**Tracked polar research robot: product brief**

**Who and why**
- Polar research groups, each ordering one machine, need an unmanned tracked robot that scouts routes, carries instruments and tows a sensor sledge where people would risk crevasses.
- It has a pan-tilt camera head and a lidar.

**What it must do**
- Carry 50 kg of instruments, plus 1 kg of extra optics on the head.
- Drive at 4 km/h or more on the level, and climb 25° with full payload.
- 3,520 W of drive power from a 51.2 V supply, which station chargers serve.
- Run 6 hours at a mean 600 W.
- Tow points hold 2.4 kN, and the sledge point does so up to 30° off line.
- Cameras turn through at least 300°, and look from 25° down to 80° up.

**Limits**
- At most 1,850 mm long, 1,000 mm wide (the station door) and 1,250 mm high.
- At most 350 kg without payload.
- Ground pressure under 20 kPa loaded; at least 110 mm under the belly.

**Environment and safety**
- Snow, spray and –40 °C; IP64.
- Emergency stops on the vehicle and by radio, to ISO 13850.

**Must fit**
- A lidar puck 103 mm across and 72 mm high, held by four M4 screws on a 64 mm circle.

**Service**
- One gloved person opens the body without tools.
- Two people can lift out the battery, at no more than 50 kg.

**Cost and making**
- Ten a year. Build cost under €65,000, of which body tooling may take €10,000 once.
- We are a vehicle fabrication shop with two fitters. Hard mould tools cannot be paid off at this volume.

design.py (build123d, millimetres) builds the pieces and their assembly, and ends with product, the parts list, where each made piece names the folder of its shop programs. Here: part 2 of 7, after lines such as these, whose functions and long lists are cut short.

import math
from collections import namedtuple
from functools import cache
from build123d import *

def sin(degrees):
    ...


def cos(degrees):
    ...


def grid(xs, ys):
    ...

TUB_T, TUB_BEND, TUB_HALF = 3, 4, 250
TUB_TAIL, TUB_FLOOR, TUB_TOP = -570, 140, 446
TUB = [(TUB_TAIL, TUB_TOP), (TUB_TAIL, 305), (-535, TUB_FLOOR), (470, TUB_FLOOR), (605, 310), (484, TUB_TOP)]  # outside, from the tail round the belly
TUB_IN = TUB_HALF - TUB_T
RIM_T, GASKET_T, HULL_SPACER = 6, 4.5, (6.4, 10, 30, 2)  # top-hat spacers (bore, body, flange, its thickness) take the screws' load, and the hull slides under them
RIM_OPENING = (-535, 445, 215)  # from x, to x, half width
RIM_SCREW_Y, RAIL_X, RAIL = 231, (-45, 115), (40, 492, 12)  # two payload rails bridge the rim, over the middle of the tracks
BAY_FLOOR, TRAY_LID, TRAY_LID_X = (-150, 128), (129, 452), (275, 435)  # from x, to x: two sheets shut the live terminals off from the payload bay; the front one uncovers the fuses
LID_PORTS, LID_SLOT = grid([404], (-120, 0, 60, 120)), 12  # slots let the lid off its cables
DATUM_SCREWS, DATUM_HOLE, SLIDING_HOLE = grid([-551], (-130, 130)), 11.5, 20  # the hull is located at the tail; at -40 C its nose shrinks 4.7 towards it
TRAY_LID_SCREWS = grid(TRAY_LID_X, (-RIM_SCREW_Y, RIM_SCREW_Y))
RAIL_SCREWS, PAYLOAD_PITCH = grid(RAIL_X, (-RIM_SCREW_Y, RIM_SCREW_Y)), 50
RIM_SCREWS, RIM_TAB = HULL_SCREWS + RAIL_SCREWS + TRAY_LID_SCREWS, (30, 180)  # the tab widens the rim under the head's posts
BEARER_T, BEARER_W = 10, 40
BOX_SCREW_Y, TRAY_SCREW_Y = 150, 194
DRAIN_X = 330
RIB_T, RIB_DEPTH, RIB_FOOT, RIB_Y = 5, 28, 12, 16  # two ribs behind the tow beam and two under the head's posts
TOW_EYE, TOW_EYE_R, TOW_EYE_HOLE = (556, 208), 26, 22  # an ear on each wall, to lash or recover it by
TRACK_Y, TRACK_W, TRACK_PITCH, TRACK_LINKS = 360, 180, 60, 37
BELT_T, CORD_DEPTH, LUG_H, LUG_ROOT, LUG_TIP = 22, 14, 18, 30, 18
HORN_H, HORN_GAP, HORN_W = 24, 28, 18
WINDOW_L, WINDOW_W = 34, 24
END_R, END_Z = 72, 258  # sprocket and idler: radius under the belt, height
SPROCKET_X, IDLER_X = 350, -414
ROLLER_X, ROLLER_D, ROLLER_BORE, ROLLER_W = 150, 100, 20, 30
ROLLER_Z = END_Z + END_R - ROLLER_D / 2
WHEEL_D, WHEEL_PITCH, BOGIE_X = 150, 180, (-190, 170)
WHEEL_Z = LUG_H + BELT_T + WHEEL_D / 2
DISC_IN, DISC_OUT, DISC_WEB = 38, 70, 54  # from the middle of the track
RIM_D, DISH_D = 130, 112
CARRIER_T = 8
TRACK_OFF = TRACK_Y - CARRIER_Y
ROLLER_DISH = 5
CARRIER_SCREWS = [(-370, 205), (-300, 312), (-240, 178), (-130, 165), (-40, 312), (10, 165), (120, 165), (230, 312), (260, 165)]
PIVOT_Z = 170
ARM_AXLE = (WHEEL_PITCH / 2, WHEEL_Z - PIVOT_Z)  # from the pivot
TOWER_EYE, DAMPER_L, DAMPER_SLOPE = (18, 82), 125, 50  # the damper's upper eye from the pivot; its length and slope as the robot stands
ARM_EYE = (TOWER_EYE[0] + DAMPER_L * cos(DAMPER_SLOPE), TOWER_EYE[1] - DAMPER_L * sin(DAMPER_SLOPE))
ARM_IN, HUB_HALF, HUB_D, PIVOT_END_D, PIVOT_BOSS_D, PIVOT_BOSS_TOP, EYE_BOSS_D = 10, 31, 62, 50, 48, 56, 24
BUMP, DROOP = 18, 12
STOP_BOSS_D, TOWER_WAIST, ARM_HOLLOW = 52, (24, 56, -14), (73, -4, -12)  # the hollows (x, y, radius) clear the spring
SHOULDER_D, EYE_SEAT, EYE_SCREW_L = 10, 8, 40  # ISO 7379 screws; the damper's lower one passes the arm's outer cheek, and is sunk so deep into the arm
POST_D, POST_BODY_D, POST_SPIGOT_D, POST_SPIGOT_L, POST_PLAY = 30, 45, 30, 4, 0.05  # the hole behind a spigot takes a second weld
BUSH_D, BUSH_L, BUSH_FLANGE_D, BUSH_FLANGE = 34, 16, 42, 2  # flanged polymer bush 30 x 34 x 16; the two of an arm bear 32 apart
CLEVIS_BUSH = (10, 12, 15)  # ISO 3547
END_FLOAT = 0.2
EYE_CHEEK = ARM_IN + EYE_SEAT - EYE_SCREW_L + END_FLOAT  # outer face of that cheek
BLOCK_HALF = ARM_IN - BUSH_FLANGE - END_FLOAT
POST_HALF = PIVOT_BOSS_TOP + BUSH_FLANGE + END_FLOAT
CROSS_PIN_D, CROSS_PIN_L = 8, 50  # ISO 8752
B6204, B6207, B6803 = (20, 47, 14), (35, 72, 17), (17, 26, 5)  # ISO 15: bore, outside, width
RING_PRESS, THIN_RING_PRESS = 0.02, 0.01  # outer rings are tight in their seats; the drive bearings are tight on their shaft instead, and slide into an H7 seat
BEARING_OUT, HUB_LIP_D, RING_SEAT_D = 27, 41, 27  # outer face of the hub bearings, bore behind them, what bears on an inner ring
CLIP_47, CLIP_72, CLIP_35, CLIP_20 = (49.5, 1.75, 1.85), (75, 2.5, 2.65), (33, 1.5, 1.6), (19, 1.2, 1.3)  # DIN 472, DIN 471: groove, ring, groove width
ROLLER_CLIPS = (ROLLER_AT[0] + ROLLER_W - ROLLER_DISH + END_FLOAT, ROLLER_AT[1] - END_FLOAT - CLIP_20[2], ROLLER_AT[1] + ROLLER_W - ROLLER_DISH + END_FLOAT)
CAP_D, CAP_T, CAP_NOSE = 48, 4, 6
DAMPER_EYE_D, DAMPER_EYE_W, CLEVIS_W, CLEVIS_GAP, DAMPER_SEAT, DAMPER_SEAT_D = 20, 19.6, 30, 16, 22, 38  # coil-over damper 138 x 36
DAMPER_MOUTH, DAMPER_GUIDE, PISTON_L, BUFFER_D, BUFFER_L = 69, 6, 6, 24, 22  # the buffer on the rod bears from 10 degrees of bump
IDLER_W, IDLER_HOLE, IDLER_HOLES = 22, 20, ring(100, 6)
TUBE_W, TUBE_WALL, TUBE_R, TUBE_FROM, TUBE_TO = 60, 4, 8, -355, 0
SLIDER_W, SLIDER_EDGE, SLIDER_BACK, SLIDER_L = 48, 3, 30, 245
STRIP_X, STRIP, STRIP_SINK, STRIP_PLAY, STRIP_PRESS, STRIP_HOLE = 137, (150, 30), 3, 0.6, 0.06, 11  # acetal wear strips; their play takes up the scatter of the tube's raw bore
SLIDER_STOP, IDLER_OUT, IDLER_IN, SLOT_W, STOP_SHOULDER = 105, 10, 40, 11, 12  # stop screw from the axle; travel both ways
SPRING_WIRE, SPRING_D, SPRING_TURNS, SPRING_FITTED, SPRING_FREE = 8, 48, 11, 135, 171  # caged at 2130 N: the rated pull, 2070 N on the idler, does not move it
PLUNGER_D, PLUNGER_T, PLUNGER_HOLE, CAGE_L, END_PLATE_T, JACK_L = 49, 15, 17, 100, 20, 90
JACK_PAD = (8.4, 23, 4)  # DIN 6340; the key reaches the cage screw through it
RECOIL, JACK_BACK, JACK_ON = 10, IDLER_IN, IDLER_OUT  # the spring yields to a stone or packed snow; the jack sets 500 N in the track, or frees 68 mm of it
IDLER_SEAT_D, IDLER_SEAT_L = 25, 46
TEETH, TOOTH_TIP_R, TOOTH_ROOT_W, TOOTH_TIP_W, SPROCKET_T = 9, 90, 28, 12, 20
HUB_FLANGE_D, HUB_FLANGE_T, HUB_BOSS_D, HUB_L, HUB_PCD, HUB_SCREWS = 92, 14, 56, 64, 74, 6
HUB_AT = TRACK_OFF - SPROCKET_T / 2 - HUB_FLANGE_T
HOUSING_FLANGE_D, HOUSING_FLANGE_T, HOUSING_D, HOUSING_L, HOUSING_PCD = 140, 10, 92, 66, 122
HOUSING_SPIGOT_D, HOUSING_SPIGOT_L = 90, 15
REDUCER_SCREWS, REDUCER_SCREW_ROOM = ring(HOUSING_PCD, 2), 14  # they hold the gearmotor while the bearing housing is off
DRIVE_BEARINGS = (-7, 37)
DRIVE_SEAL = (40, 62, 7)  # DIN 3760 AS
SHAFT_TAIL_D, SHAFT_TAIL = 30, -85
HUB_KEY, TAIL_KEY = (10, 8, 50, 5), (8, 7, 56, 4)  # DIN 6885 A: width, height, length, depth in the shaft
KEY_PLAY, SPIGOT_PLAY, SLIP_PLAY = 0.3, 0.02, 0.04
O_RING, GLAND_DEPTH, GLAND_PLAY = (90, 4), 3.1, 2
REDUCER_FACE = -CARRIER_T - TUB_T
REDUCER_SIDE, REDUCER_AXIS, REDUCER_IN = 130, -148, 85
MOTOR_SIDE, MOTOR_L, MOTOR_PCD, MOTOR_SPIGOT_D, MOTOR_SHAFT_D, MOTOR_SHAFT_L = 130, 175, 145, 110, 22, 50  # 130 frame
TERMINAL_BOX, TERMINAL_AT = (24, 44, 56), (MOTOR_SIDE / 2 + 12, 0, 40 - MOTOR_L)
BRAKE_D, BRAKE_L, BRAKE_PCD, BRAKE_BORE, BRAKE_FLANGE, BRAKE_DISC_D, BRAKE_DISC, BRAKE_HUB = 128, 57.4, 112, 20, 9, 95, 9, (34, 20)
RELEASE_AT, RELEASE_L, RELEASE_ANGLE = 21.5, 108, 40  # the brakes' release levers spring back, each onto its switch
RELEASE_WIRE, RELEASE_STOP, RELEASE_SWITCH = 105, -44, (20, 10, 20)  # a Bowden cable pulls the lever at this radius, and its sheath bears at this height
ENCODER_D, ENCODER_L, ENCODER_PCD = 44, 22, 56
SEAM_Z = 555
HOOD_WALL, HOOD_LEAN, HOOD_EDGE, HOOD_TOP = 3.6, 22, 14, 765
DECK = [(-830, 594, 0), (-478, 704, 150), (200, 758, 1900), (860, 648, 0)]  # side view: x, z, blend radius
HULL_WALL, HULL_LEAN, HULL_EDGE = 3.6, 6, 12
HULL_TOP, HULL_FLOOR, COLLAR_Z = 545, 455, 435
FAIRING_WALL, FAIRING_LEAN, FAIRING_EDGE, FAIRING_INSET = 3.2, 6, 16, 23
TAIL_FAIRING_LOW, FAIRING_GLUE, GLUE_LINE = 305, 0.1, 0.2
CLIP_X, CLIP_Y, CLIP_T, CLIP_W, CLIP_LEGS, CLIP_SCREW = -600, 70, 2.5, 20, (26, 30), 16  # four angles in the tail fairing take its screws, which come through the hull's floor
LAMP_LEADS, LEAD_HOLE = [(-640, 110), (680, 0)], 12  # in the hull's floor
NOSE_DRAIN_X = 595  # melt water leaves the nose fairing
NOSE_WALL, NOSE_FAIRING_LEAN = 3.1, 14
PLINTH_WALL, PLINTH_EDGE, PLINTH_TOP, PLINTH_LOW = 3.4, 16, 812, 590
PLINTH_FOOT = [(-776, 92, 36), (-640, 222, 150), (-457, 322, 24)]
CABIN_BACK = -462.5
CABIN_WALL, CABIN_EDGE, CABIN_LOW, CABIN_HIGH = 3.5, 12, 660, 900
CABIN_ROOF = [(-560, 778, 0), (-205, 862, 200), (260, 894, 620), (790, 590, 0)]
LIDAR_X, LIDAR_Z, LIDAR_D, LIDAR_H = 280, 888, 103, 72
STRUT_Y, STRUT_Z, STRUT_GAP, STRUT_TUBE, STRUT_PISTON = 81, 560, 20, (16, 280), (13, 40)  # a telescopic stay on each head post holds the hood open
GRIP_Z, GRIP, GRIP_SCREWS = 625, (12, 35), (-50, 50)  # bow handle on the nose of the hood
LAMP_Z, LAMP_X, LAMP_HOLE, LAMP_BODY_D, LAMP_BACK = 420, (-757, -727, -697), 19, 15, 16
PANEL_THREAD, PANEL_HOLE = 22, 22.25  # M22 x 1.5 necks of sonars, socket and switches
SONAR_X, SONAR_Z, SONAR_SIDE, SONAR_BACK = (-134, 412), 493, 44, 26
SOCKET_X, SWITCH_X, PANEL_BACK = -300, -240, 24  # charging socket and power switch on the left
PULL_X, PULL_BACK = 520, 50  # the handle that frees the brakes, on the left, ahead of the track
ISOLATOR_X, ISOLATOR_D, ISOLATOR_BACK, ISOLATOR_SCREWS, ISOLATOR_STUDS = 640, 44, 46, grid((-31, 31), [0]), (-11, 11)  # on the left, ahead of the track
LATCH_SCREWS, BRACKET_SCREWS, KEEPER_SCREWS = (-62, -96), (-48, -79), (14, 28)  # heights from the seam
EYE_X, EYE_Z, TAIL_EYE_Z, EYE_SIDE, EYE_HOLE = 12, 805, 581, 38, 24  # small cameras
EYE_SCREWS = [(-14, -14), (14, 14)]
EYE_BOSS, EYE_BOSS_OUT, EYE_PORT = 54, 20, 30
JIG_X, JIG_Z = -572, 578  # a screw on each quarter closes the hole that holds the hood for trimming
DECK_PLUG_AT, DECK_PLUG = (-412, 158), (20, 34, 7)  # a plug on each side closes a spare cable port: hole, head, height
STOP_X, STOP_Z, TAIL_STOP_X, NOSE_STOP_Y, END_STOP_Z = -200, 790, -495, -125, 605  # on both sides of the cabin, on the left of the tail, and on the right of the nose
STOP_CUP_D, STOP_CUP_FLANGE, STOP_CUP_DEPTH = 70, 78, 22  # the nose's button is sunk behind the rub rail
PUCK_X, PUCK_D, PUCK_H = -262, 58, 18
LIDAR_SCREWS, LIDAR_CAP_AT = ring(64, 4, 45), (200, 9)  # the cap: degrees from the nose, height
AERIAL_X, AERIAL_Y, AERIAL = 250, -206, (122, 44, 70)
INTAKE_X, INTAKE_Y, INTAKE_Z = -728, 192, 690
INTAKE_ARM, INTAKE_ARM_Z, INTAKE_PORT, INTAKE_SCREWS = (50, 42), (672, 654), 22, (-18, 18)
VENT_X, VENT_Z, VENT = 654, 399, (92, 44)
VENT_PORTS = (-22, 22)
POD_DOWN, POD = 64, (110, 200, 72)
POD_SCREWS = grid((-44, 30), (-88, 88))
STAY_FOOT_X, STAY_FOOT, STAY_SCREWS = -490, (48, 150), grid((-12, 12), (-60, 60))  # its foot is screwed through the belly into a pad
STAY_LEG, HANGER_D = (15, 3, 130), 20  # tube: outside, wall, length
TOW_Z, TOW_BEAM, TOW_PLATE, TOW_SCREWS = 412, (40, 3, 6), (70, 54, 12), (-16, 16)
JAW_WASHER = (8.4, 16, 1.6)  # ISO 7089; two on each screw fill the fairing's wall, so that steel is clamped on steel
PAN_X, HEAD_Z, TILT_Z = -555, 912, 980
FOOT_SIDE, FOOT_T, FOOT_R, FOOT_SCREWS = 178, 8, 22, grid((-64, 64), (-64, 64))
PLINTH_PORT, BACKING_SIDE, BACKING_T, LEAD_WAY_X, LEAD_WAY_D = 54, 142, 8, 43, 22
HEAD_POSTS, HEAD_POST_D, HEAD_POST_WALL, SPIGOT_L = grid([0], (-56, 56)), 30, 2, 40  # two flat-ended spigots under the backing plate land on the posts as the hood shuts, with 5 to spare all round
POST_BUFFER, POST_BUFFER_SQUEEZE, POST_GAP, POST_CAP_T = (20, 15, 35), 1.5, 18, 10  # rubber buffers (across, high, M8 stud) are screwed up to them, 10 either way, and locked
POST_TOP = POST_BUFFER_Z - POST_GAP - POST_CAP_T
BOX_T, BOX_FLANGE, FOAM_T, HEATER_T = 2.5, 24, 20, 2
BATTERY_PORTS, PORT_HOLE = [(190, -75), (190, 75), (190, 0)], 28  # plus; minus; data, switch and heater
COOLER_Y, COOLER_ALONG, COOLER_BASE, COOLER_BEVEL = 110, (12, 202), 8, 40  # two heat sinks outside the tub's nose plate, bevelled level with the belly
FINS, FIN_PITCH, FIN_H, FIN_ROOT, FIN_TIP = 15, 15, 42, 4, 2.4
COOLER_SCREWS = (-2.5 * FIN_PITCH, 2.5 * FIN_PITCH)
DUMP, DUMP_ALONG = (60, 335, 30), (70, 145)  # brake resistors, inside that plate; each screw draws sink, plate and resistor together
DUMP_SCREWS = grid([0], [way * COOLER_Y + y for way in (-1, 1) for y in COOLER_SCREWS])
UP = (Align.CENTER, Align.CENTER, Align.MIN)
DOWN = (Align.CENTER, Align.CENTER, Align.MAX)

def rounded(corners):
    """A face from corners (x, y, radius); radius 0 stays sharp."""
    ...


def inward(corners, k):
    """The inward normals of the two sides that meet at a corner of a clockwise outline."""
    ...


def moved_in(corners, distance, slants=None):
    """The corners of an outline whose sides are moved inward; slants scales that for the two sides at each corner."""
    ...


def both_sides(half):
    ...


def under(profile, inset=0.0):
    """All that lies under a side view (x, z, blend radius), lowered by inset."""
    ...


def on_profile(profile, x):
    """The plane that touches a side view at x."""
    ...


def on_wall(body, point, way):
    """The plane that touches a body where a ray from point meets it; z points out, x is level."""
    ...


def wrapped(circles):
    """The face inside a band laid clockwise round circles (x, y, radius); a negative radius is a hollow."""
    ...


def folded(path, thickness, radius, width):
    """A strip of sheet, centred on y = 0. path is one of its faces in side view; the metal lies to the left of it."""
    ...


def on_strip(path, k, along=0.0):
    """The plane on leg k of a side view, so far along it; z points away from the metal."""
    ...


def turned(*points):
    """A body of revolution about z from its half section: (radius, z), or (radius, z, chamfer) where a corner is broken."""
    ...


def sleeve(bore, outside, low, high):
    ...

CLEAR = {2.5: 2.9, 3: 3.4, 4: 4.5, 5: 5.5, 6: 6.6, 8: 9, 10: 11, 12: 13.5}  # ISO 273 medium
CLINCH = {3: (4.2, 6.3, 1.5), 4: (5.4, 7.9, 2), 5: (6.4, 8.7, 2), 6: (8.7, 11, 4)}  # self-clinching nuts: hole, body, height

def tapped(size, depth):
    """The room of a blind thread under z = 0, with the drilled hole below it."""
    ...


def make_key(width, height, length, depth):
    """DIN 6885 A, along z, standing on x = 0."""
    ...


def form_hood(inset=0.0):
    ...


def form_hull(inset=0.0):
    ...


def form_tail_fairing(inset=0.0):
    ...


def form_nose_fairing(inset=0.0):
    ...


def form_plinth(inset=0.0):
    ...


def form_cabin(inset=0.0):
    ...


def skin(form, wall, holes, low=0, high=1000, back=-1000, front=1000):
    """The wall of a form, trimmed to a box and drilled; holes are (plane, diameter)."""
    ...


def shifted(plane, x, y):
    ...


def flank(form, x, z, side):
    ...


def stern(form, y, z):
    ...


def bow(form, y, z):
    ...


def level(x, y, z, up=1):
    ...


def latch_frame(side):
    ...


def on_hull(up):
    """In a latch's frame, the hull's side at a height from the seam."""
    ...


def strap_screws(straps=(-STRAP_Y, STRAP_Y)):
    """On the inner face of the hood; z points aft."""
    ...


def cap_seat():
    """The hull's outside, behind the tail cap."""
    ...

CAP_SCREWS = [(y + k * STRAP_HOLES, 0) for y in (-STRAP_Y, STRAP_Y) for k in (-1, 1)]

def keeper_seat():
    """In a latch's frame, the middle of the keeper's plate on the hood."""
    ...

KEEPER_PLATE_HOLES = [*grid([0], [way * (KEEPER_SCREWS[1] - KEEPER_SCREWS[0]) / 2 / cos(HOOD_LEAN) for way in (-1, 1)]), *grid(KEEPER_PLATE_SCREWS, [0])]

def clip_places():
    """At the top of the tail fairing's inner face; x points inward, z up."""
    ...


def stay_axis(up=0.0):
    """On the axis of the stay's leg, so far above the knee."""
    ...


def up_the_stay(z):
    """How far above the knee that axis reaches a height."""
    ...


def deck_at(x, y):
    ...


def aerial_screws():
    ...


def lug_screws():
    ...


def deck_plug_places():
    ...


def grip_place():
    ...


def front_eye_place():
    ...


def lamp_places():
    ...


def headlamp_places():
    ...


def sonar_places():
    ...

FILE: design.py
def stop_places():
    return [flank(form_cabin, STOP_X, STOP_Z, 1), flank(form_hood, TAIL_STOP_X, END_STOP_Z, 1), bow(form_hood, NOSE_STOP_Y, END_STOP_Z), flank(form_cabin, STOP_X, STOP_Z, -1)]


def jig_places():
    return [flank(form_hood, JIG_X, JIG_Z, side) for side in (-1, 1)]


def isolator_place():
    return flank(form_hull, ISOLATOR_X, SONAR_Z, 1)


def eye_holes(eye):
    return [(eye, EYE_HOLE), *[(shifted(eye, *at), CLEAR[3]) for at in EYE_SCREWS]]


def service_places():
    """Charging socket, power switch, and the handle that frees the brakes."""
    return [flank(form_hull, x, SONAR_Z, 1) for x in (SOCKET_X, SWITCH_X, PULL_X)]


def intake_place():
    """On the plinth's left quarter, facing the intake."""
    way = Vector(*inward(both_sides(PLINTH_FOOT), 0)[1])
    return on_wall(form_plinth(), (INTAKE_X, INTAKE_Y, INTAKE_ARM_Z[0]), way)


def hood_holes():
    _, tail_stop, nose_stop, _ = stop_places()
    return [*eye_holes(stern(form_hood, 0, TAIL_EYE_Z)), (tail_stop, PANEL_HOLE), (nose_stop, STOP_CUP_D + 0.5), *[(plane, CLEAR[5]) for plane in jig_places() + lug_screws()],
            *[(plane.offset(HOOD_WALL), CLEAR[5]) for plane in strap_screws()], *[(shifted(grip_place(), x, 0), CLEAR[6]) for x in GRIP_SCREWS],
            *[(Plane(latch_frame(side).location * keeper_seat() * Pos(*at)), CLEAR[5]) for side in (-1, 1) for at in KEEPER_PLATE_HOLES],
            *[(plane, DECK_PLUG[0]) for plane in deck_plug_places()], *[(plane, CLEAR[4]) for plane in aerial_screws()], (deck_at(AERIAL_X, AERIAL_Y), 10)]


def hull_holes():
    return [*[(level(x, y, HULL_FLOOR, -1), DATUM_HOLE if (x, y) in DATUM_SCREWS else SLIDING_HOLE) for x, y in RIM_SCREWS],
            *[(level(PAN_X + x, y, HULL_FLOOR, -1), HEAD_POST_D + 6) for x, y in HEAD_POSTS], *eye_holes(bow(form_hull, 0, SONAR_Z)),
            (isolator_place(), ISOLATOR_D + 1), *[(shifted(isolator_place(), *at), CLEAR[5]) for at in ISOLATOR_SCREWS],
            *[(level(x, y, HULL_FLOOR, -1), LEAD_HOLE) for x, y in LAMP_LEADS],
            *[(shifted(cap_seat(), *at), CLEAR[5]) for at in CAP_SCREWS], *[(level(*tuple(shifted(clip, CLIP_SCREW, 0).origin), -1), CLEAR[6]) for clip in clip_places()],
            *[(Plane(latch_frame(side).location * on_hull(up)), CLEAR[5]) for side in (-1, 1) for up in BRACKET_SCREWS],
            *[(plane, PANEL_HOLE) for plane in sonar_places() + service_places()]]


def tail_fairing_holes():
    tow, leg = stern(form_tail_fairing, 0, TOW_Z), stay_axis(up_the_stay(TAIL_FAIRING_LOW + FAIRING_WALL / 2)).origin
    return [*[(plane, LAMP_HOLE) for plane in lamp_places()], *[(shifted(tow, 0, up), JAW_WASHER[1] + 0.5) for up in TOW_SCREWS], (level(leg.X, 0, TAIL_FAIRING_LOW, -1), STAY_LEG[0] + 5)]


def nose_fairing_holes():
    return [*[(plane, LAMP_HOLE) for plane in headlamp_places()], *[(shifted(flank(form_nose_fairing, VENT_X, VENT_Z, side), x, 0), 25) for side in (-1, 1) for x in VENT_PORTS],
            (on_wall(form_nose_fairing(), (NOSE_DRAIN_X, 0, 0), (0, 0, 1)), 6)]


def plinth_holes():
    return [(level(PAN_X, 0, PLINTH_TOP), PLINTH_PORT), (level(PAN_X + LEAD_WAY_X, 0, PLINTH_TOP), LEAD_WAY_D), *[(level(PAN_X + x, y, PLINTH_TOP), 7) for x, y in FOOT_SCREWS],
            (intake_place(), INTAKE_PORT), *[(shifted(intake_place(), x, 0), CLEAR[4]) for x in INTAKE_SCREWS]]


def cabin_holes():
    return [(level(LIDAR_X, 0, LIDAR_Z), 16), *[(level(LIDAR_X + x, y, LIDAR_Z), CLEAR[4]) for x, y in LIDAR_SCREWS], (on_profile(CABIN_ROOF, PUCK_X), 12),
            *[(flank(form_cabin, EYE_X, EYE_Z, side), EYE_PORT) for side in (-1, 1)], (front_eye_place(), EYE_PORT), *[(plane, PANEL_HOLE) for plane in stop_places()[::3]]]


def make_hood():
    return skin(form_hood, HOOD_WALL, hood_holes(), SEAM_Z, HOOD_TOP)


def make_hull():
    return skin(form_hull, HULL_WALL, hull_holes(), COLLAR_Z, HULL_TOP)


def make_tail_fairing():
    return skin(form_tail_fairing, FAIRING_WALL, tail_fairing_holes(), high=HULL_FLOOR - FAIRING_GLUE, front=TUB_TAIL - 0.5)


def make_nose_fairing():
    return skin(form_nose_fairing, NOSE_WALL, nose_fairing_holes(), high=HULL_FLOOR - FAIRING_GLUE)


def make_plinth():
    with BuildPart() as plinth:
        add(skin(form_plinth, PLINTH_WALL, plinth_holes()))
        add(under(DECK), mode=Mode.SUBTRACT)
    return plinth.part


def make_cabin():
    with BuildPart() as cabin:
        add(skin(form_cabin, CABIN_WALL, cabin_holes(), back=CABIN_BACK))
        add(under(DECK), mode=Mode.SUBTRACT)
    return cabin.part


def make_cabin_bead():
    """Sealant between the cabin's open back and the plinth."""
    with BuildPart() as bead:
        add(skin(form_cabin, CABIN_WALL, [], back=CABIN_BACK - 15, front=CABIN_BACK))
        add([form_plinth(), under(DECK)], mode=Mode.SUBTRACT)
    return bead.part


# ======== Tub
def make_tub_pan():
    with BuildPart() as pan:
        add(folded(TUB, TUB_T, TUB_BEND, 2 * TUB_IN))
        with Locations(on_strip(TUB, 1, POD_DOWN)):
            Hole(12.5 / 2, TUB_T)  # breather
            with Locations(*POD_SCREWS):
                Hole(CLEAR[4] / 2, TUB_T)
        with Locations((DRAIN_X, 0, TUB_FLOOR + TUB_T)):
            Hole(CLINCH[6][0] / 2, TUB_T)  # drain screw
        with Locations((STAY_FOOT_X, 0, TUB_FLOOR + TUB_T)), Locations(*STAY_SCREWS):
            Hole(CLEAR[8] / 2, TUB_T)  # tail stay
        with Locations(*[on_strip(TUB, 3, along) for along in DUMP_ALONG]), Locations(*DUMP_SCREWS):
            Hole(CLEAR[5] / 2, TUB_T)  # brake resistors
    return pan.part


def make_tub_wall():
    with BuildPart() as wall:
        with BuildSketch():
            add(rounded([(x, z, 0 if z == TUB_TOP else TUB_BEND + TUB_T) for x, z in TUB]))
            add(wrapped([(480, 175, 5), (555, 270, 5), (*TOW_EYE, TOW_EYE_R)]))
            with Locations(TOW_EYE):
                Circle(TOW_EYE_HOLE / 2, mode=Mode.SUBTRACT)
            with Locations(*CARRIER_SCREWS):
                Circle(CLEAR[8] / 2, mode=Mode.SUBTRACT)
            add(drive_holes(), mode=Mode.SUBTRACT)
        extrude(amount=TUB_T)
    return wall.part


def drive_holes():
    with BuildSketch(mode=Mode.PRIVATE) as holes:
        with Locations((SPROCKET_X, END_Z)):
            Circle(HOUSING_SPIGOT_D / 2 + 0.25)
            with PolarLocations(HOUSING_PCD / 2, 4, 45):
                Circle(CLEAR[10] / 2)
            with Locations(*REDUCER_SCREWS):
                Circle(CLEAR[8] / 2)
    return holes.sketch


def rim_plate(thickness, hole, post=0):
    (start, end, half), nose = RIM_OPENING, TUB[-1][0]
    with BuildPart(mode=Mode.PRIVATE) as rim:
        with BuildSketch():
            with Locations(((TUB_TAIL + nose) / 2, 0)):
                RectangleRounded(nose - TUB_TAIL, 2 * TUB_HALF, 3)
            with Locations((TUB_TAIL, 0)):
                RectangleRounded(*RIM_TAB, 10)
            with Locations(((start + end) / 2, 0)):
                RectangleRounded(end - start, 2 * half, 15, mode=Mode.SUBTRACT)
            with Locations(*RIM_SCREWS):
                Circle(hole / 2, mode=Mode.SUBTRACT)
            if post:
                with Locations((PAN_X, 0)), Locations(*HEAD_POSTS):
                    Circle(post / 2, mode=Mode.SUBTRACT)
        extrude(amount=thickness)
    return rim.part


def make_tub_rim():
    return rim_plate(RIM_T, 6)  # M6


def make_hull_gasket():
    return rim_plate(GASKET_T, HULL_SPACER[1] + 1, HEAD_POST_D + 1)


@cache
def make_hull_spacer():
    """z = 0 is the rim's face."""
    (bore, body, flange, thickness), grip = HULL_SPACER, HULL_FLOOR + HULL_WALL - TUB_TOP - RIM_T
    with BuildPart() as spacer:
        add(turned((bore / 2, 0), (body / 2, 0, 0.3), (body / 2, grip), (flange / 2, grip), (flange / 2, grip + thickness, 0.5), (bore / 2, grip + thickness)))
    return spacer.part


@cache
def make_payload_rail():
    with BuildPart() as rail:
        with BuildSketch():
            RectangleRounded(*RAIL[:2], 8)
            with GridLocations(0, 2 * RIM_SCREW_Y, 1, 2):
                Circle(CLEAR[6] / 2, mode=Mode.SUBTRACT)
            with GridLocations(0, PAYLOAD_PITCH, 1, 8):
                Circle(6 / 2, mode=Mode.SUBTRACT)  # M6
        extrude(amount=RAIL[2])
    return rail.part


def bay_sheet(span, screws, ports=()):
    with BuildPart(mode=Mode.PRIVATE) as sheet:
        with BuildSketch():
            with Locations((sum(span) / 2, 0)):
                RectangleRounded(span[1] - span[0], RAIL[1], 5)
            with Locations(*screws):
                Circle(CLEAR[6] / 2, mode=Mode.SUBTRACT)
            for port in ports:
                with Locations(port):
                    Circle(PORT_HOLE / 2, mode=Mode.SUBTRACT)
                    Rectangle(span[1] - port[0], LID_SLOT, align=(Align.MIN, Align.CENTER), mode=Mode.SUBTRACT)
        extrude(amount=BOX_T)
    return sheet.part


def make_bay_floor():
    return bay_sheet(BAY_FLOOR, RAIL_SCREWS)


def make_tray_lid():
    """Its rear edge lies under the front rail."""
    return bay_sheet(TRAY_LID, TRAY_LID_SCREWS, LID_PORTS)


@cache
def make_head_post():
    """Takes the head's weight to the rim, past the plastic body, and bears a stay of the hood."""
    with BuildPart() as tube:
        add(sleeve(HEAD_POST_D - 2 * HEAD_POST_WALL, HEAD_POST_D, 0, POST_TOP - TUB_TOP - RIM_T))
        with Locations(Location((0, 0, STRUT_Z - TUB_TOP - RIM_T), (90, 0, 0))):
            Hole((SHOULDER_D + 0.2) / 2)
    return tube.part


@cache
def make_post_cap():
    with BuildPart() as cap:
        with BuildSketch():
            Circle(HEAD_POST_D / 2 - HEAD_POST_WALL / 2)
            Circle(8 / 2, mode=Mode.SUBTRACT)  # M8
        extrude(amount=POST_CAP_T)
    return cap.part


@cache
def make_post_buffer():
    diameter, height, stud = POST_BUFFER
    return turned((0, -stud), (4, -stud, 0.6), (4, 0), (diameter / 2, 0), (diameter / 2, height, 1), (0, height))


def make_stay_pad():
    with BuildPart() as pad:
        with BuildSketch():
            RectangleRounded(*STAY_FOOT, 5)
            with Locations(*STAY_SCREWS):
                Circle(8 / 2, mode=Mode.SUBTRACT)  # M8
        extrude(amount=BEARER_T)
    return pad.part


def cooler_outline():
    """Across the fins, from the seating face."""
    middles, top = [(k - (FINS - 1) / 2) * FIN_PITCH for k in range(FINS)], COOLER_BASE + FIN_H
    fins = [(y + way * width / 2, z) for y in middles for way, width, z in ((-1, FIN_ROOT, COOLER_BASE), (-1, FIN_TIP, top), (1, FIN_TIP, top), (1, FIN_ROOT, COOLER_BASE))]
    return [(fins[0][0], 0), *fins, (fins[-1][0], 0)]


@cache
def make_heat_sink():
    """x runs up the tub's nose plate."""
    start, end = COOLER_ALONG
    with BuildPart() as sink:
        with BuildSketch(Plane.YZ):
            Polygon(*cooler_outline()[::-1], align=None)
        extrude(amount=end)
        split(bisect_by=Plane((start, 0, 0), z_dir=(cos(COOLER_BEVEL), 0, -sin(COOLER_BEVEL))))
        with Locations((0, 0, COOLER_BASE)), Locations(*grid(DUMP_ALONG, COOLER_SCREWS)):
            Hole(CLEAR[5] / 2, COOLER_BASE)
    return sink.part


def make_tail_rib():
    """Takes the tow beam's load to the rim and down the tail."""
    _, (x, z, _), (floor_x, floor_z, _), *_ = moved_in([(*corner, 0) for corner in TUB], -TUB_T)
    foot = Vector(floor_x, floor_z) + Vector(x - floor_x, z - floor_z).normalized() * RIB_FOOT
    with BuildPart() as rib:
        with BuildSketch():
            add(rounded([(x, TUB_TOP, 0), (x, z, TUB_BEND), (foot.X, foot.Y, 0), (foot.X + RIB_FOOT, foot.Y, 3), (x + RIB_DEPTH, z, 30), (x + RIB_DEPTH, TUB_TOP, 0)]))
        extrude(amount=RIB_T)
    return rib.part


@cache
def make_bearer():
    with BuildPart() as bearer:
        with BuildSketch():
            RectangleRounded(BEARER_W, 2 * TUB_IN - 30, 5)  # short of the walls, so that melt water runs past
            with Locations(*grid([0], (-TRAY_SCREW_Y, -BOX_SCREW_Y, BOX_SCREW_Y, TRAY_SCREW_Y))):
                Circle(6 / 2, mode=Mode.SUBTRACT)  # M6
        extrude(amount=BEARER_T)
    return bearer.part


# ======== Side carrier, a weldment
def make_carrier():
    with BuildPart() as carrier:
        with BuildSketch():
            add(wrapped([(-375, 205, 22), (-300, 312, 22), (SPROCKET_X, END_Z, 76), (260, 165, 25), (-215, 165, 25)]))
            with Locations(*[(x, PIVOT_Z) for x in BOGIE_X], (ROLLER_X, ROLLER_Z)):
                Circle(POST_SPIGOT_D / 2 + 0.1, mode=Mode.SUBTRACT)
            with Locations(*CARRIER_SCREWS):
                Circle(8 / 2, mode=Mode.SUBTRACT)  # M8
            add(drive_holes(), mode=Mode.SUBTRACT)
        extrude(amount=CARRIER_T)
    return carrier.part


@cache
def make_bogie_post():
    """z = 0 is the carrier's face."""
    shoulder, end = TRACK_OFF - POST_HALF, TRACK_OFF + POST_HALF
    spigot, journal = POST_SPIGOT_D / 2, (POST_D - POST_PLAY) / 2
    with BuildPart() as post:
        add(turned((0, -POST_SPIGOT_L), (spigot, -POST_SPIGOT_L, 1), (spigot, 0), (POST_BODY_D / 2, 0), (POST_BODY_D / 2, shoulder, 2), (journal, shoulder), (journal, end, 1), (0, end)))
        with Locations((0, 0, end)):
            add(tapped(10, 20), mode=Mode.SUBTRACT)
        with Locations(Location((0, 0, TRACK_OFF), (90, 0, 0))):
            Hole(CROSS_PIN_D / 2)
    return post.part


@cache
def make_roller_stub():
    inner, end = TRACK_OFF - DISC_OUT + 2, TRACK_OFF + DISC_OUT + 4
    spigot, journal, (groove, _, width) = POST_SPIGOT_D / 2, ROLLER_BORE / 2 - 0.1, CLIP_20
    grooves = [point for z in ROLLER_CLIPS for point in ((journal, z), (groove / 2, z), (groove / 2, z + width), (journal, z + width))]
    with BuildPart() as stub:
        add(turned((0, -POST_SPIGOT_L), (spigot, -POST_SPIGOT_L, 1), (spigot, 0), (19, 0), (19, inner - END_FLOAT, 2), (journal, inner - END_FLOAT), *grooves, (journal, end, 1), (0, end)))
    return stub.part


@cache
def make_return_roller():
    with BuildPart() as roller:
        add(turned((ROLLER_BORE / 2, 0, 0.5), (ROLLER_D / 2, 0, 2), (ROLLER_D / 2, ROLLER_W, 2), (40, ROLLER_W), (37, ROLLER_W - ROLLER_DISH), (ROLLER_BORE / 2, ROLLER_W - ROLLER_DISH, 0.5)))
    return roller.part


@cache
def make_tensioner_tube():
    """Along x, about its own axis; z is outward."""
    stop = IDLER_X + SLIDER_STOP
    with BuildPart() as tube:
        with BuildSketch(Plane.YZ.offset(TUBE_FROM)):
            RectangleRounded(TUBE_W, TUBE_W, TUBE_R)
            RectangleRounded(TUBE_W - 2 * TUBE_WALL, TUBE_W - 2 * TUBE_WALL, TUBE_R - TUBE_WALL, mode=Mode.SUBTRACT)
        extrude(amount=TUBE_TO - TUBE_FROM)
        with BuildSketch(Plane.XY.offset(TUBE_W / 2)):
            with Locations((stop + (IDLER_IN - IDLER_OUT) / 2, 0)):
                SlotOverall(IDLER_IN + IDLER_OUT + SHOULDER_D, SLOT_W)
        extrude(amount=-TUBE_WALL, mode=Mode.SUBTRACT)
    return tube.part


@cache
def make_tube_end():
    with BuildPart() as plate:
        with BuildSketch():
            RectangleRounded(TUBE_W - 3, TUBE_W - 3, TUBE_R - 1)
            Circle(16 / 2, mode=Mode.SUBTRACT)  # M16
        extrude(amount=END_PLATE_T)
    return plate.part


# ======== Bogie. z = 0 is the middle of the track
def hub_bore():
    """Seat of two 6204 bearings between a lip and a circlip."""
    seat, (groove, _, width) = (B6204[1] - RING_PRESS) / 2, CLIP_47
    return [(HUB_LIP_D / 2, HUB_HALF), (HUB_LIP_D / 2, BEARING_OUT), (seat, BEARING_OUT), (seat, -BEARING_OUT), (groove / 2, -BEARING_OUT), (groove / 2, -BEARING_OUT - width), (seat, -BEARING_OUT - width), (seat, -HUB_HALF)]


def damper_at(turn):
    """The damper's length and slope while the arm is turned up so far."""
    reach = Vector(*ARM_EYE).rotate(Axis.Z, turn) - Vector(*TOWER_EYE)
    return reach.length, math.degrees(math.atan2(-reach.Y, reach.X))


def arm_outline():
    return wrapped([(0, 0, PIVOT_END_D / 2), ARM_HOLLOW, (*ARM_EYE, EYE_BOSS_D / 2), (*ARM_AXLE, HUB_D / 2)])


def eye_cheek_outline():
    return wrapped([(*ARM_EYE, EYE_BOSS_D / 2), (*ARM_AXLE, HUB_D / 2)])


@cache
def make_bogie_arm():
    with BuildPart() as arm:
        with BuildSketch(Plane.XY.offset(ARM_IN)):
            add(arm_outline())
        extrude(amount=HUB_HALF - ARM_IN)
        with BuildSketch(Plane.XY.offset(EYE_CHEEK)):  # with the arm, this cheek forks the damper's eye
            add(eye_cheek_outline())
        extrude(amount=-EYE_CHEEK - ARM_IN)
        with Locations((0, 0, HUB_HALF)):
            Cylinder(PIVOT_BOSS_D / 2, PIVOT_BOSS_TOP - HUB_HALF, align=UP)
        with Locations((*ARM_AXLE, 0)):
            Cylinder(HUB_D / 2, 2 * HUB_HALF)
            *bore, (seat, mouth) = hub_bore()
            add(turned((0, HUB_HALF), *bore, (seat, mouth + 0.5), (seat + 0.5, mouth), (0, mouth)), mode=Mode.SUBTRACT)
        Hole(BUSH_D / 2)
        with Locations(ARM_EYE):
            Hole(8 / 2)  # M8
        with Locations((*ARM_EYE, EYE_CHEEK)):
            Cylinder(SHOULDER_D / 2, ARM_IN + EYE_SEAT - EYE_CHEEK, align=UP, mode=Mode.SUBTRACT)
    return arm.part


@cache
def make_stop_block():
    """Pinned to the post; its tower takes the springs and stops of both arms."""
    side = [(*TOWER_EYE, EYE_BOSS_D / 2), TOWER_WAIST]
    with BuildPart() as block:
        with BuildSketch():
            add(wrapped([(0, 0, STOP_BOSS_D / 2), *[(-x, y, radius) for x, y, radius in side[::-1]], *side]))
            Circle(POST_D / 2, mode=Mode.SUBTRACT)
            with Locations((0, TOWER_EYE[1])), GridLocations(2 * TOWER_EYE[0], 0, 2, 1):
                Circle(CLEVIS_BUSH[1] / 2, mode=Mode.SUBTRACT)
        extrude(amount=BLOCK_HALF, both=True)
        with Locations(Rot(90, 0, 0)):
            Hole(CROSS_PIN_D / 2)  # right through, for the pin and its drift
    return block.part


@cache
def make_pivot_bush():
    return turned((POST_D / 2, 0), (BUSH_FLANGE_D / 2, 0), (BUSH_FLANGE_D / 2, BUSH_FLANGE), (BUSH_D / 2, BUSH_FLANGE), (BUSH_D / 2, BUSH_L, 0.5), (POST_D / 2, BUSH_L))


@cache
def make_clevis_bush():
    bore, outside, length = CLEVIS_BUSH
    return sleeve(bore + 0.04, outside, -length / 2, length / 2)


@cache
def make_bearing_spacer():
    half = BEARING_OUT - B6204[2]
    with BuildPart() as spacer:
        add(turned((10.25, -half), (RING_SEAT_D / 2, -half, 0.5), (RING_SEAT_D / 2, half, 0.5), (10.25, half)))
    return spacer.part

@cache
def make_wheel_axle():
    half, step, seat, end = DISC_WEB - 0.5, BEARING_OUT - 0.5, B6204[0] / 2, (B6204[0] - SLIP_PLAY) / 2
    with BuildPart() as axle:
        add(turned((0, -half), (end, -half, 1), (end, -step - 1), (seat, -step), (seat, step), (end, step + 1), (end, half, 1), (0, half)))
        with Locations((0, 0, half), Location((0, 0, -half), (180, 0, 0))):
            add(tapped(10, 20), mode=Mode.SUBTRACT)
    return axle.part


@cache
def make_wheel_disc():
    bore = B6204[0] / 2
    with BuildPart() as disc:
        add(turned((bore, BEARING_OUT, 0.5), (RING_SEAT_D / 2, BEARING_OUT), (RING_SEAT_D / 2, DISC_IN - 4), (RING_SEAT_D / 2 + 4, DISC_IN), (RIM_D / 2, DISC_IN, 1), (RIM_D / 2, DISC_OUT, 1),
                   (DISH_D / 2 + 3, DISC_OUT), (DISH_D / 2 - 5, DISC_WEB), (bore, DISC_WEB, 0.5)))
    return disc.part


@cache
def make_tyre():
    with BuildPart() as tyre:
        add(turned((RIM_D / 2, DISC_IN + 1), (WHEEL_D / 2, DISC_IN + 1, 3), (WHEEL_D / 2, DISC_OUT - 1, 3), (RIM_D / 2, DISC_OUT - 1)))
    return tyre.part


@cache
def make_end_cap():
    with BuildPart() as cap:
        add(turned((CLEAR[10] / 2, 0), (CAP_D / 2, 0, 0.5), (CAP_D / 2, CAP_T, 1), (RING_SEAT_D / 2, CAP_T), (RING_SEAT_D / 2, CAP_T + CAP_NOSE, 0.5), (CLEAR[10] / 2, CAP_T + CAP_NOSE)))
    return cap.part


def damper_end(width, gap, *stem):
    """An eye or a clevis at the origin, a spring seat, and a stem along z."""
    with BuildPart(mode=Mode.PRIVATE) as end:
        Cylinder(DAMPER_EYE_D / 2, width, rotation=(0, 90, 0))
        Box(width, 0.7 * DAMPER_EYE_D, DAMPER_SEAT - 4, align=UP)
        add(turned((0, DAMPER_SEAT - 4), (DAMPER_SEAT_D / 2, DAMPER_SEAT - 4, 1), (DAMPER_SEAT_D / 2, DAMPER_SEAT), *stem))
        if gap:
            Box(gap, DAMPER_EYE_D, EYE_BOSS_D + 4, mode=Mode.SUBTRACT)
        with Locations(Rot(0, 90, 0)):
            Hole(SHOULDER_D / 2)
    return end.part


def piston_at():
    """From the rod's eye: the piston meets the guide at full droop."""
    return damper_at(-DROOP)[0] - DAMPER_MOUTH + DAMPER_GUIDE


@cache
def make_damper_body():
    """Its piston bottoms when the buffer is squeezed to half."""
    guide, floor = DAMPER_MOUTH - DAMPER_GUIDE, damper_at(BUMP)[0] - piston_at() - PISTON_L
    return damper_end(CLEVIS_W, CLEVIS_GAP, (12.5, DAMPER_SEAT), (12.5, DAMPER_MOUTH), (5.05, DAMPER_MOUTH), (5.05, guide), (10.05, guide), (10.05, floor), (0, floor))


@cache
def make_damper_rod():
    piston = piston_at()
    return damper_end(DAMPER_EYE_W, 0, (5, DAMPER_SEAT), (5, piston), (10, piston), (10, piston + PISTON_L), (0, piston + PISTON_L))


@cache
def make_stop_buffer():
    return sleeve(10, BUFFER_D, DAMPER_SEAT, DAMPER_SEAT + BUFFER_L)


@cache
def make_bogie_spring(wire, outside, rate):
    return sleeve(outside - 2 * wire, outside, 0, DAMPER_L - 2 * DAMPER_SEAT)


# ======== Idler and tensioner
@cache
def make_idler():
    side = [(HUB_D / 2, HUB_HALF, 1), (HUB_D / 2, IDLER_W / 2 + 4), (HUB_D / 2 + 4, IDLER_W / 2), (END_R, IDLER_W / 2, 2)]
    with BuildPart() as idler:
        add(turned(*hub_bore()[:-1], (*hub_bore()[-1], 0.5), *[(r, -z, *rest) for r, z, *rest in side], *side[::-1]))
        with Locations(*IDLER_HOLES):
            Hole(IDLER_HOLE / 2)  # snow falls through
    return idler.part


@cache
def make_idler_axle():
    """z = 0 is the middle of the track."""
    face = TUBE_W / 2 + SLIDER_W / 2 - TRACK_OFF
    seat, end = (IDLER_SEAT_D + 0.06) / 2, BEARING_OUT - 0.5
    with BuildPart() as axle:
        add(turned((0, face - IDLER_SEAT_L), (seat, face - IDLER_SEAT_L, 1), (seat, face), (17, face), (17, -HUB_HALF - 4), (RING_SEAT_D / 2, -HUB_HALF - 0.5), (RING_SEAT_D / 2, -BEARING_OUT), (B6204[0] / 2, -BEARING_OUT), (B6204[0] / 2, end, 1), (0, end)))
        with Locations((0, 0, end)):
            add(tapped(10, 20), mode=Mode.SUBTRACT)
    return axle.part


STRIP_SEATS = [Rot(90 * k, 0, 0) * Pos(STRIP_X, 0, SLIDER_W / 2 - STRIP_SINK) for k in range(4)]
CAGE_SEAT = Location((SLIDER_L - SLIDER_BACK, 0, 0), (0, 90, 0))


@cache
def make_slider():
    """The idler's axis is z."""
    with BuildPart() as slider:
        with Locations((SLIDER_L / 2 - SLIDER_BACK, 0)):
            Box(SLIDER_L, SLIDER_W, SLIDER_W)
        chamfer(slider.edges().filter_by(Axis.X), SLIDER_EDGE)
        Hole(IDLER_SEAT_D / 2)
        with BuildSketch(*map(Plane, STRIP_SEATS)):
            SlotOverall(*STRIP)
        extrude(amount=STRIP_SINK, mode=Mode.SUBTRACT)
        with Locations((SLIDER_STOP, 0, SLIDER_W / 2 - STRIP_SINK), CAGE_SEAT):
            add(tapped(8, 16), mode=Mode.SUBTRACT)
    return slider.part


@cache
def make_wear_strip():
    with BuildPart() as strip:
        with BuildSketch():
            SlotOverall(STRIP[0] + STRIP_PRESS, STRIP[1] + STRIP_PRESS)
            with Locations((SLIDER_STOP - STRIP_X, 0)):
                Circle(STRIP_HOLE / 2, mode=Mode.SUBTRACT)
        extrude(amount=(TUBE_W - SLIDER_W - STRIP_PLAY) / 2 - TUBE_WALL + STRIP_SINK)
    return strip.part


@cache
def make_tensioner_spring():
    return sleeve(SPRING_D - 2 * SPRING_WIRE, SPRING_D, 0, SPRING_FITTED)


@cache
def make_plunger():
    """Its rod guides the spring and ends the recoil. The cage screw's head lies in it, so that slider, spring and plunger come back as one."""
    rod, tip, head = SPRING_D / 2 - SPRING_WIRE - 0.5, RECOIL - SPRING_FITTED, CAGE_L - SPRING_FITTED
    bore, seat, floor = SHOULDER_D / 2 + 0.25, JACK_PAD[1] / 2 + 0.05, PLUNGER_T - JACK_PAD[2]
    with BuildPart() as plunger:
        add(turned((bore, tip), (rod, tip, 2), (rod, 0), (PLUNGER_D / 2, 0, 0.5), (PLUNGER_D / 2, PLUNGER_T, 1), (seat, PLUNGER_T), (seat, floor), (PLUNGER_HOLE / 2, floor), (PLUNGER_HOLE / 2, head), (bore, head)))
    return plunger.part


# ======== Track
def track_line(depth):
    """The loop at a depth from the belt's inner face."""
    first, last = BOGIE_X[0] - WHEEL_PITCH / 2, BOGIE_X[1] + WHEEL_PITCH / 2
    return wrapped([(IDLER_X, END_Z, END_R + depth), (SPROCKET_X, END_Z, END_R + depth), (last, WHEEL_Z, WHEEL_D / 2 + depth), (first, WHEEL_Z, WHEEL_D / 2 + depth)])


def link_places(phase):
    """Frames on the belt's inner face, a pitch apart, z outward; phase 0 is the window at the front of the sprocket."""
    cord, middle = track_line(CORD_DEPTH).outer_wire(), Vector(0, END_Z)
    start = cord.param_at_point((SPROCKET_X + END_R + CORD_DEPTH, END_Z, 0))
    for k in range(TRACK_LINKS):
        at = (start + (k + phase) / TRACK_LINKS) % 1
        point, way = cord @ at, cord % at
        out = Vector(way.Y, -way.X) * math.copysign(1, Vector(way.Y, -way.X).dot(point - middle))
        yield Plane(point - out * CORD_DEPTH, (out.Y, -out.X, 0), out).location


def stump(foot, top, low, high):
    with BuildPart(mode=Mode.PRIVATE) as block:
        for size, z in ((foot, low), (top, high)):
            with BuildSketch(Plane.XY.offset(z)):
                Rectangle(*size)
        loft(ruled=True)
    return block.part


@cache
def make_track():
    reach = TRACK_W / 2 - WINDOW_W / 2 - 4
    lug = stump((LUG_ROOT + 4, reach), (LUG_TIP, reach - 6), BELT_T - 4, BELT_T + LUG_H)
    horn = stump((24, HORN_W), (12, HORN_W - 6), 3, -HORN_H)
    with BuildPart() as track:
        with BuildSketch():
            add(track_line(BELT_T))
            add(track_line(0), mode=Mode.SUBTRACT)
        extrude(amount=TRACK_W / 2, both=True)
        add([place * Pos(0, side * (TRACK_W - reach - 2) / 2) * lug for side, phase in ((1, 0.5), (-1, 0)) for place in link_places(phase)]
            + [place * Pos(0, side * (HORN_GAP + HORN_W) / 2) * horn for side in (-1, 1) for place in link_places(0.5)])
        with Locations(*link_places(0)), Locations((0, 0, BELT_T / 2)):
            Box(WINDOW_L, WINDOW_W, BELT_T + 8, mode=Mode.SUBTRACT)
    return track.part


# ======== Track drive. z = 0 is the carrier's face
@cache
def make_sprocket():
    base = math.sqrt(END_R ** 2 - (TOOTH_ROOT_W / 2) ** 2)
    with BuildPart() as sprocket:
        with BuildSketch():
            Circle(END_R)
            with PolarLocations(0, TEETH):
                add(rounded([(base, -TOOTH_ROOT_W / 2, 0), (TOOTH_TIP_R, -TOOTH_TIP_W / 2, 4), (TOOTH_TIP_R, TOOTH_TIP_W / 2, 4), (base, TOOTH_ROOT_W / 2, 0)]))
            Circle(HUB_BOSS_D / 2 + 0.2, mode=Mode.SUBTRACT)
        extrude(amount=SPROCKET_T)
        with PolarLocations(HUB_PCD / 2, HUB_SCREWS, 30):
            Hole(CLEAR[8] / 2)
    return sprocket.part


@cache
def make_sprocket_hub():
    bore, (width, height, _, depth) = B6207[0] / 2, HUB_KEY
    with BuildPart() as hub:
        add(turned((bore, 0, 0.5), (HUB_FLANGE_D / 2, 0, 1), (HUB_FLANGE_D / 2, HUB_FLANGE_T, 0.5), (HUB_BOSS_D / 2, HUB_FLANGE_T), (HUB_BOSS_D / 2, HUB_L, 1), (bore, HUB_L, 0.5)))
        Box(bore + height - depth + KEY_PLAY, width, HUB_L, align=(Align.MIN, Align.CENTER, Align.MIN), mode=Mode.SUBTRACT)
        with PolarLocations(HUB_PCD / 2, HUB_SCREWS, 30):
            Hole(8 / 2)  # M8
    return hub.part


def key_place(k):
    """The floor of the keyway under the hub (0) or in the reducer (1)."""
    return (Pos(B6207[0] / 2 - HUB_KEY[3], 0, HUB_AT + HUB_L / 2), Pos(SHAFT_TAIL_D / 2 - TAIL_KEY[3], 0, SHAFT_TAIL + 34))[k]


# The shaft's ground seats (diameter, from, to): in the reducer, in the bearings, under the seal, in the hub
SHAFT_SEATS = [(SHAFT_TAIL_D - SLIP_PLAY, SHAFT_TAIL, DRIVE_BEARINGS[0] - 6), (B6207[0] + RING_PRESS, DRIVE_BEARINGS[0] - 6, DRIVE_BEARINGS[1] + B6207[2]),
               (DRIVE_SEAL[0], DRIVE_BEARINGS[1] + B6207[2], HUB_AT), (B6207[0] - SLIP_PLAY, HUB_AT, HUB_AT + HUB_L - 0.5)]


def turned_shaft(stock=0.0):
    """The sprocket shaft with so much on its seats."""
    (tail, _, step), (seat, _, shoulder), (collar, _, _), (nose, _, end) = [(diameter / 2 + stock, low, high) for diameter, low, high in SHAFT_SEATS]
    first, (groove, _, width), lead, edge = DRIVE_BEARINGS[0], CLIP_35, 1 + stock, 0.5 + stock
    return turned((0, SHAFT_TAIL), (tail, SHAFT_TAIL, lead), (tail, step), (seat, step, lead), (seat, first - width), (groove / 2, first - width), (groove / 2, first), (seat, first),
                  (seat, shoulder), (collar, shoulder, edge), (collar, HUB_AT, edge), (nose, HUB_AT), (nose, end, lead), (0, end))


@cache
def make_sprocket_shaft():
    end = SHAFT_SEATS[-1][2]
    with BuildPart() as shaft:
        add(turned_shaft())
        with Locations((0, 0, end)):
            add(tapped(10, 20), mode=Mode.SUBTRACT)
        add([key_place(k) * make_key(*key) for k, key in enumerate((HUB_KEY, TAIL_KEY))], mode=Mode.SUBTRACT)
    return shaft.part


@cache
def make_drive_spacer():
    with BuildPart() as spacer:
        length = DRIVE_BEARINGS[1] - DRIVE_BEARINGS[0] - B6207[2]
        add(turned((17.75, 0), (22, 0, 0.5), (22, length, 0.5), (17.75, length)))
    return spacer.part


@cache
def make_bearing_housing():
    seat, spigot, (groove, _, width) = B6207[1] / 2, HOUSING_SPIGOT_D / 2 - SPIGOT_PLAY, CLIP_72
    first, shoulder, seal = DRIVE_BEARINGS[0], DRIVE_BEARINGS[1] + B6207[2], HOUSING_L - DRIVE_SEAL[2]
    gland = O_RING[0] / 2 + O_RING[1] + GLAND_PLAY / 2
    with BuildPart() as housing:
        add(turned((seat, -HOUSING_SPIGOT_L, 0.5), (spigot, -HOUSING_SPIGOT_L, 1), (spigot, GLAND_DEPTH), (gland, GLAND_DEPTH), (gland, 0), (HOUSING_FLANGE_D / 2, 0, 0.5), (HOUSING_FLANGE_D / 2, HOUSING_FLANGE_T, 1),
                   (HOUSING_D / 2 + 3, HOUSING_FLANGE_T), (HOUSING_D / 2, HOUSING_FLANGE_T + 3), (HOUSING_D / 2, HOUSING_L, 2), (DRIVE_SEAL[1] / 2, HOUSING_L, 0.8), (DRIVE_SEAL[1] / 2, seal), (28, seal), (28, shoulder),
                   (seat, shoulder), (seat, first), (groove / 2, first), (groove / 2, first - width), (seat, first - width)))
        with PolarLocations(HOUSING_PCD / 2, 4, 45):
            Hole(CLEAR[10] / 2)
        with Locations(*REDUCER_SCREWS):
            Hole(REDUCER_SCREW_ROOM / 2)
    return housing.part


REDUCER_INPUT = Location((-REDUCER_IN, 0, REDUCER_AXIS), (0, 90, 0))  # the motor's flange; z points into the reducer


@cache
def make_reducer_housing():
    neck = REDUCER_AXIS + REDUCER_SIDE / 2
    with BuildPart() as case:
        add(turned((0, REDUCER_FACE), (72, REDUCER_FACE), (72, REDUCER_FACE - 20, 1), (60, REDUCER_FACE - 20), (60, neck), (0, neck)))
        with BuildSketch(Plane(REDUCER_INPUT)):
            RectangleRounded(REDUCER_SIDE, REDUCER_SIDE, 10)
        extrude(amount=REDUCER_IN + REDUCER_SIDE / 2)
        add(turned((0, REDUCER_FACE), (HOUSING_SPIGOT_D / 2, REDUCER_FACE), (HOUSING_SPIGOT_D / 2, REDUCER_FACE - 5), (25.1, REDUCER_FACE - 5), (25.1, REDUCER_AXIS + 40.1), (50.5, REDUCER_AXIS + 40.1), (50.5, REDUCER_AXIS + 27.9),
                   (25.1, REDUCER_AXIS + 27.9), (25.1, REDUCER_AXIS - 30), (0, REDUCER_AXIS - 30)), mode=Mode.SUBTRACT)
        with Locations((0, 0, REDUCER_FACE)), PolarLocations(HOUSING_PCD / 2, 4, 45):
            Hole(10 / 2, 18)
        with Locations((0, 0, REDUCER_FACE)), Locations(*REDUCER_SCREWS):
            Hole(8 / 2, 18)
        with Locations(REDUCER_INPUT):
            Cylinder(MOTOR_SPIGOT_D / 2, 4, align=UP, mode=Mode.SUBTRACT)
            Cylinder(18.1, REDUCER_IN, align=UP, mode=Mode.SUBTRACT)
            add(sleeve(0, 49, 19.9, 30.1), mode=Mode.SUBTRACT)
            with PolarLocations(MOTOR_PCD / 2, 4, 45):
                Cylinder(8 / 2, 18, align=UP, mode=Mode.SUBTRACT)
    return case.part


@cache
def make_reducer_output():
    width, height, _, depth = TAIL_KEY
    with BuildPart() as hollow:
        add(turned((SHAFT_TAIL_D / 2, REDUCER_FACE - 6, 0.5), (25, REDUCER_FACE - 6), (25, REDUCER_AXIS + 40), (50, REDUCER_AXIS + 40), (50, REDUCER_AXIS + 28), (25, REDUCER_AXIS + 28),
                   (25, REDUCER_AXIS - 29.8), (0, REDUCER_AXIS - 29.8), (0, SHAFT_TAIL - 3), (SHAFT_TAIL_D / 2, SHAFT_TAIL - 3)))
        with Locations((0, 0, SHAFT_TAIL - 3)):
            Box(SHAFT_TAIL_D / 2 + height - depth + KEY_PLAY, width, -SHAFT_TAIL, align=(Align.MIN, Align.CENTER, Align.MIN), mode=Mode.SUBTRACT)
    return hollow.part


@cache
def make_reducer_input():
    end = REDUCER_IN - 25.2
    with BuildPart() as coupling:
        add(turned((MOTOR_SHAFT_D / 2, 6, 0.5), (18, 6), (18, 20), (24, 20), (24, 30), (18, 30), (18, end), (0, end), (0, MOTOR_SHAFT_L + 2), (MOTOR_SHAFT_D / 2, MOTOR_SHAFT_L + 2)))
        Box(MOTOR_SHAFT_D / 2 + 2.8, 6, MOTOR_SHAFT_L + 2, align=(Align.MIN, Align.CENTER, Align.MIN), mode=Mode.SUBTRACT)
    return coupling.part


@cache
def make_motor_case():
    with BuildPart() as case:
        with BuildSketch():
            RectangleRounded(MOTOR_SIDE, MOTOR_SIDE, 10)
        extrude(amount=-12)
        with BuildSketch(Plane.XY.offset(-12)):
            Rectangle(MOTOR_SIDE, MOTOR_SIDE)
            Rectangle(MOTOR_SIDE - 2, MOTOR_SIDE - 2, rotation=45, mode=Mode.INTERSECT)
        extrude(amount=12 - MOTOR_L)
        Cylinder(MOTOR_SPIGOT_D / 2 - 0.02, 3.5, align=UP)
        with Locations(TERMINAL_AT):
            Box(*TERMINAL_BOX)
        with PolarLocations(MOTOR_PCD / 2, 4, 45):
            Hole(CLEAR[8] / 2, 12)
        add(turned((0, 4), (12.55, 4), (12.55, -25), (36, -25), (36, 25 - MOTOR_L), (10.05, 25 - MOTOR_L), (10.05, -MOTOR_L), (0, -MOTOR_L)), mode=Mode.SUBTRACT)
        with Locations((0, 0, -MOTOR_L)), PolarLocations(BRAKE_PCD / 2, 3, 90):
            Cylinder(6 / 2, 15, align=UP, mode=Mode.SUBTRACT)
    return case.part


@cache
def make_motor_rotor():
    back, end = -MOTOR_L - BRAKE_L, -MOTOR_L - BRAKE_L - ENCODER_L + 4
    with BuildPart() as rotor:
        add(turned((0, MOTOR_SHAFT_L), (MOTOR_SHAFT_D / 2, MOTOR_SHAFT_L, 1), (MOTOR_SHAFT_D / 2, 5), (12.5, 5), (12.5, -25.2), (35, -25.2), (35, 25.2 - MOTOR_L),
                   (BRAKE_BORE / 2, 25.2 - MOTOR_L), (BRAKE_BORE / 2, back + 15, 0.5), (5, back + 15), (5, end, 0.5), (0, end)))
        with Locations((MOTOR_SHAFT_D / 2 - 3.5, 0, 28)):
            add(make_key(6, 6, 36, 3.5))  # both keys come fitted
        with Locations((BRAKE_BORE / 2 - 3.5, 0, -MOTOR_L - BRAKE_FLANGE - BRAKE_HUB[1] / 2)):
            add(make_key(6, 6, 18, 3.5))
    return rotor.part


@cache
def make_brake_body():
    """Steel flange, armature and coil; z = 0 is the motor's end shield."""
    bore, armature = BRAKE_HUB[0] / 2 + 0.5, BRAKE_FLANGE + BRAKE_DISC
    with BuildPart() as body:
        add(sleeve(2 * bore, BRAKE_D, 0, BRAKE_FLANGE))
        add(turned((bore, armature), (BRAKE_D / 2 - 0.5, armature), (BRAKE_D / 2 - 0.5, armature + 7.2), (BRAKE_D / 2, armature + 7.2), (BRAKE_D / 2, BRAKE_L, 1), (bore, BRAKE_L)))
        with PolarLocations(BRAKE_PCD / 2, 3, 270):
            Cylinder(6.5, armature + 1, align=UP)
            Hole(6.4 / 2)
        with Locations((0, 0, BRAKE_L)), PolarLocations(ENCODER_PCD / 2, 2):
            Hole(3 / 2, 8)
    return body.part


def make_brake_release():
    """A yoke on two pins at the armature, and its lever along x."""
    inner = BRAKE_D / 2 + 1
    with BuildPart() as release:
        add(sleeve(2 * inner, 2 * inner + 6, -6, 6))
        split(bisect_by=Plane.YZ.offset(-6))
        with Locations(Rot(90, 0, 0), Rot(-90, 0, 0)):
            add(sleeve(0, 6, BRAKE_D / 2 - 0.5, inner + 1))
        with Locations(Rot(0, 90, 0)):
            add(turned((0, inner + 1), (4, inner + 1), (4, RELEASE_L - 14), (7, RELEASE_L - 10), (7, RELEASE_L + 4, 3), (0, RELEASE_L + 4)))
    return release.part


@cache
def make_release_stop():
    """An arm on the brake's flange, which takes the sheath of the Bowden cable."""
    rim, low, high, tip = BRAKE_D / 2, -RELEASE_AT, BRAKE_FLANGE - RELEASE_AT, RELEASE_WIRE + 7
    with BuildPart() as arm:
        with BuildSketch(Plane.XZ):
            Polygon((rim, high), (rim, low), (rim + 4, low), (tip - 17, RELEASE_STOP), (tip, RELEASE_STOP), (tip, RELEASE_STOP + 4), (tip - 15, RELEASE_STOP + 4), (rim + 6, high), align=None)
        extrude(amount=6, both=True)
        with Locations((RELEASE_WIRE, 0, 0)):
            Hole(5.2 / 2)
    return arm.part


@cache
def make_release_switch():
    """The lever at rest holds it closed."""
    length, _, _ = RELEASE_SWITCH
    with BuildPart() as switch:
        with Locations((BRAKE_D / 2 + length / 2, 0, 7)):
            Box(*RELEASE_SWITCH, align=UP)
            with Locations((length / 4, 0)):
                Cylinder(2, 3, align=DOWN)
    return switch.part


@cache
def make_brake_disc():
    (hub, length), low, high = BRAKE_HUB, BRAKE_FLANGE + 0.15, BRAKE_FLANGE + BRAKE_DISC - 0.15
    with BuildPart() as disc:
        add(turned((BRAKE_BORE / 2, low), (BRAKE_DISC_D / 2, low), (BRAKE_DISC_D / 2, high), (hub / 2, high), (hub / 2, BRAKE_FLANGE + length), (BRAKE_BORE / 2, BRAKE_FLANGE + length)))
        Box(BRAKE_BORE / 2 + 2.8, 6, BRAKE_L, align=(Align.MIN, Align.CENTER, Align.MIN), mode=Mode.SUBTRACT)
    return disc.part


@cache
def make_encoder_case():
    with BuildPart() as case:
        with BuildSketch():
            SlotOverall(ENCODER_PCD + 10, 14)
        extrude(amount=1.5)
        add(turned((0, 0), (ENCODER_D / 2, 0), (ENCODER_D / 2, ENCODER_L, 2), (0, ENCODER_L)))
        Cylinder(9.05, ENCODER_L - 2.9, align=UP, mode=Mode.SUBTRACT)
        with PolarLocations(ENCODER_PCD / 2, 2):
            Hole(CLEAR[3] / 2)
    return case.part


@cache
def make_encoder_hub():
    return sleeve(10, 18, 1, ENCODER_L - 3)
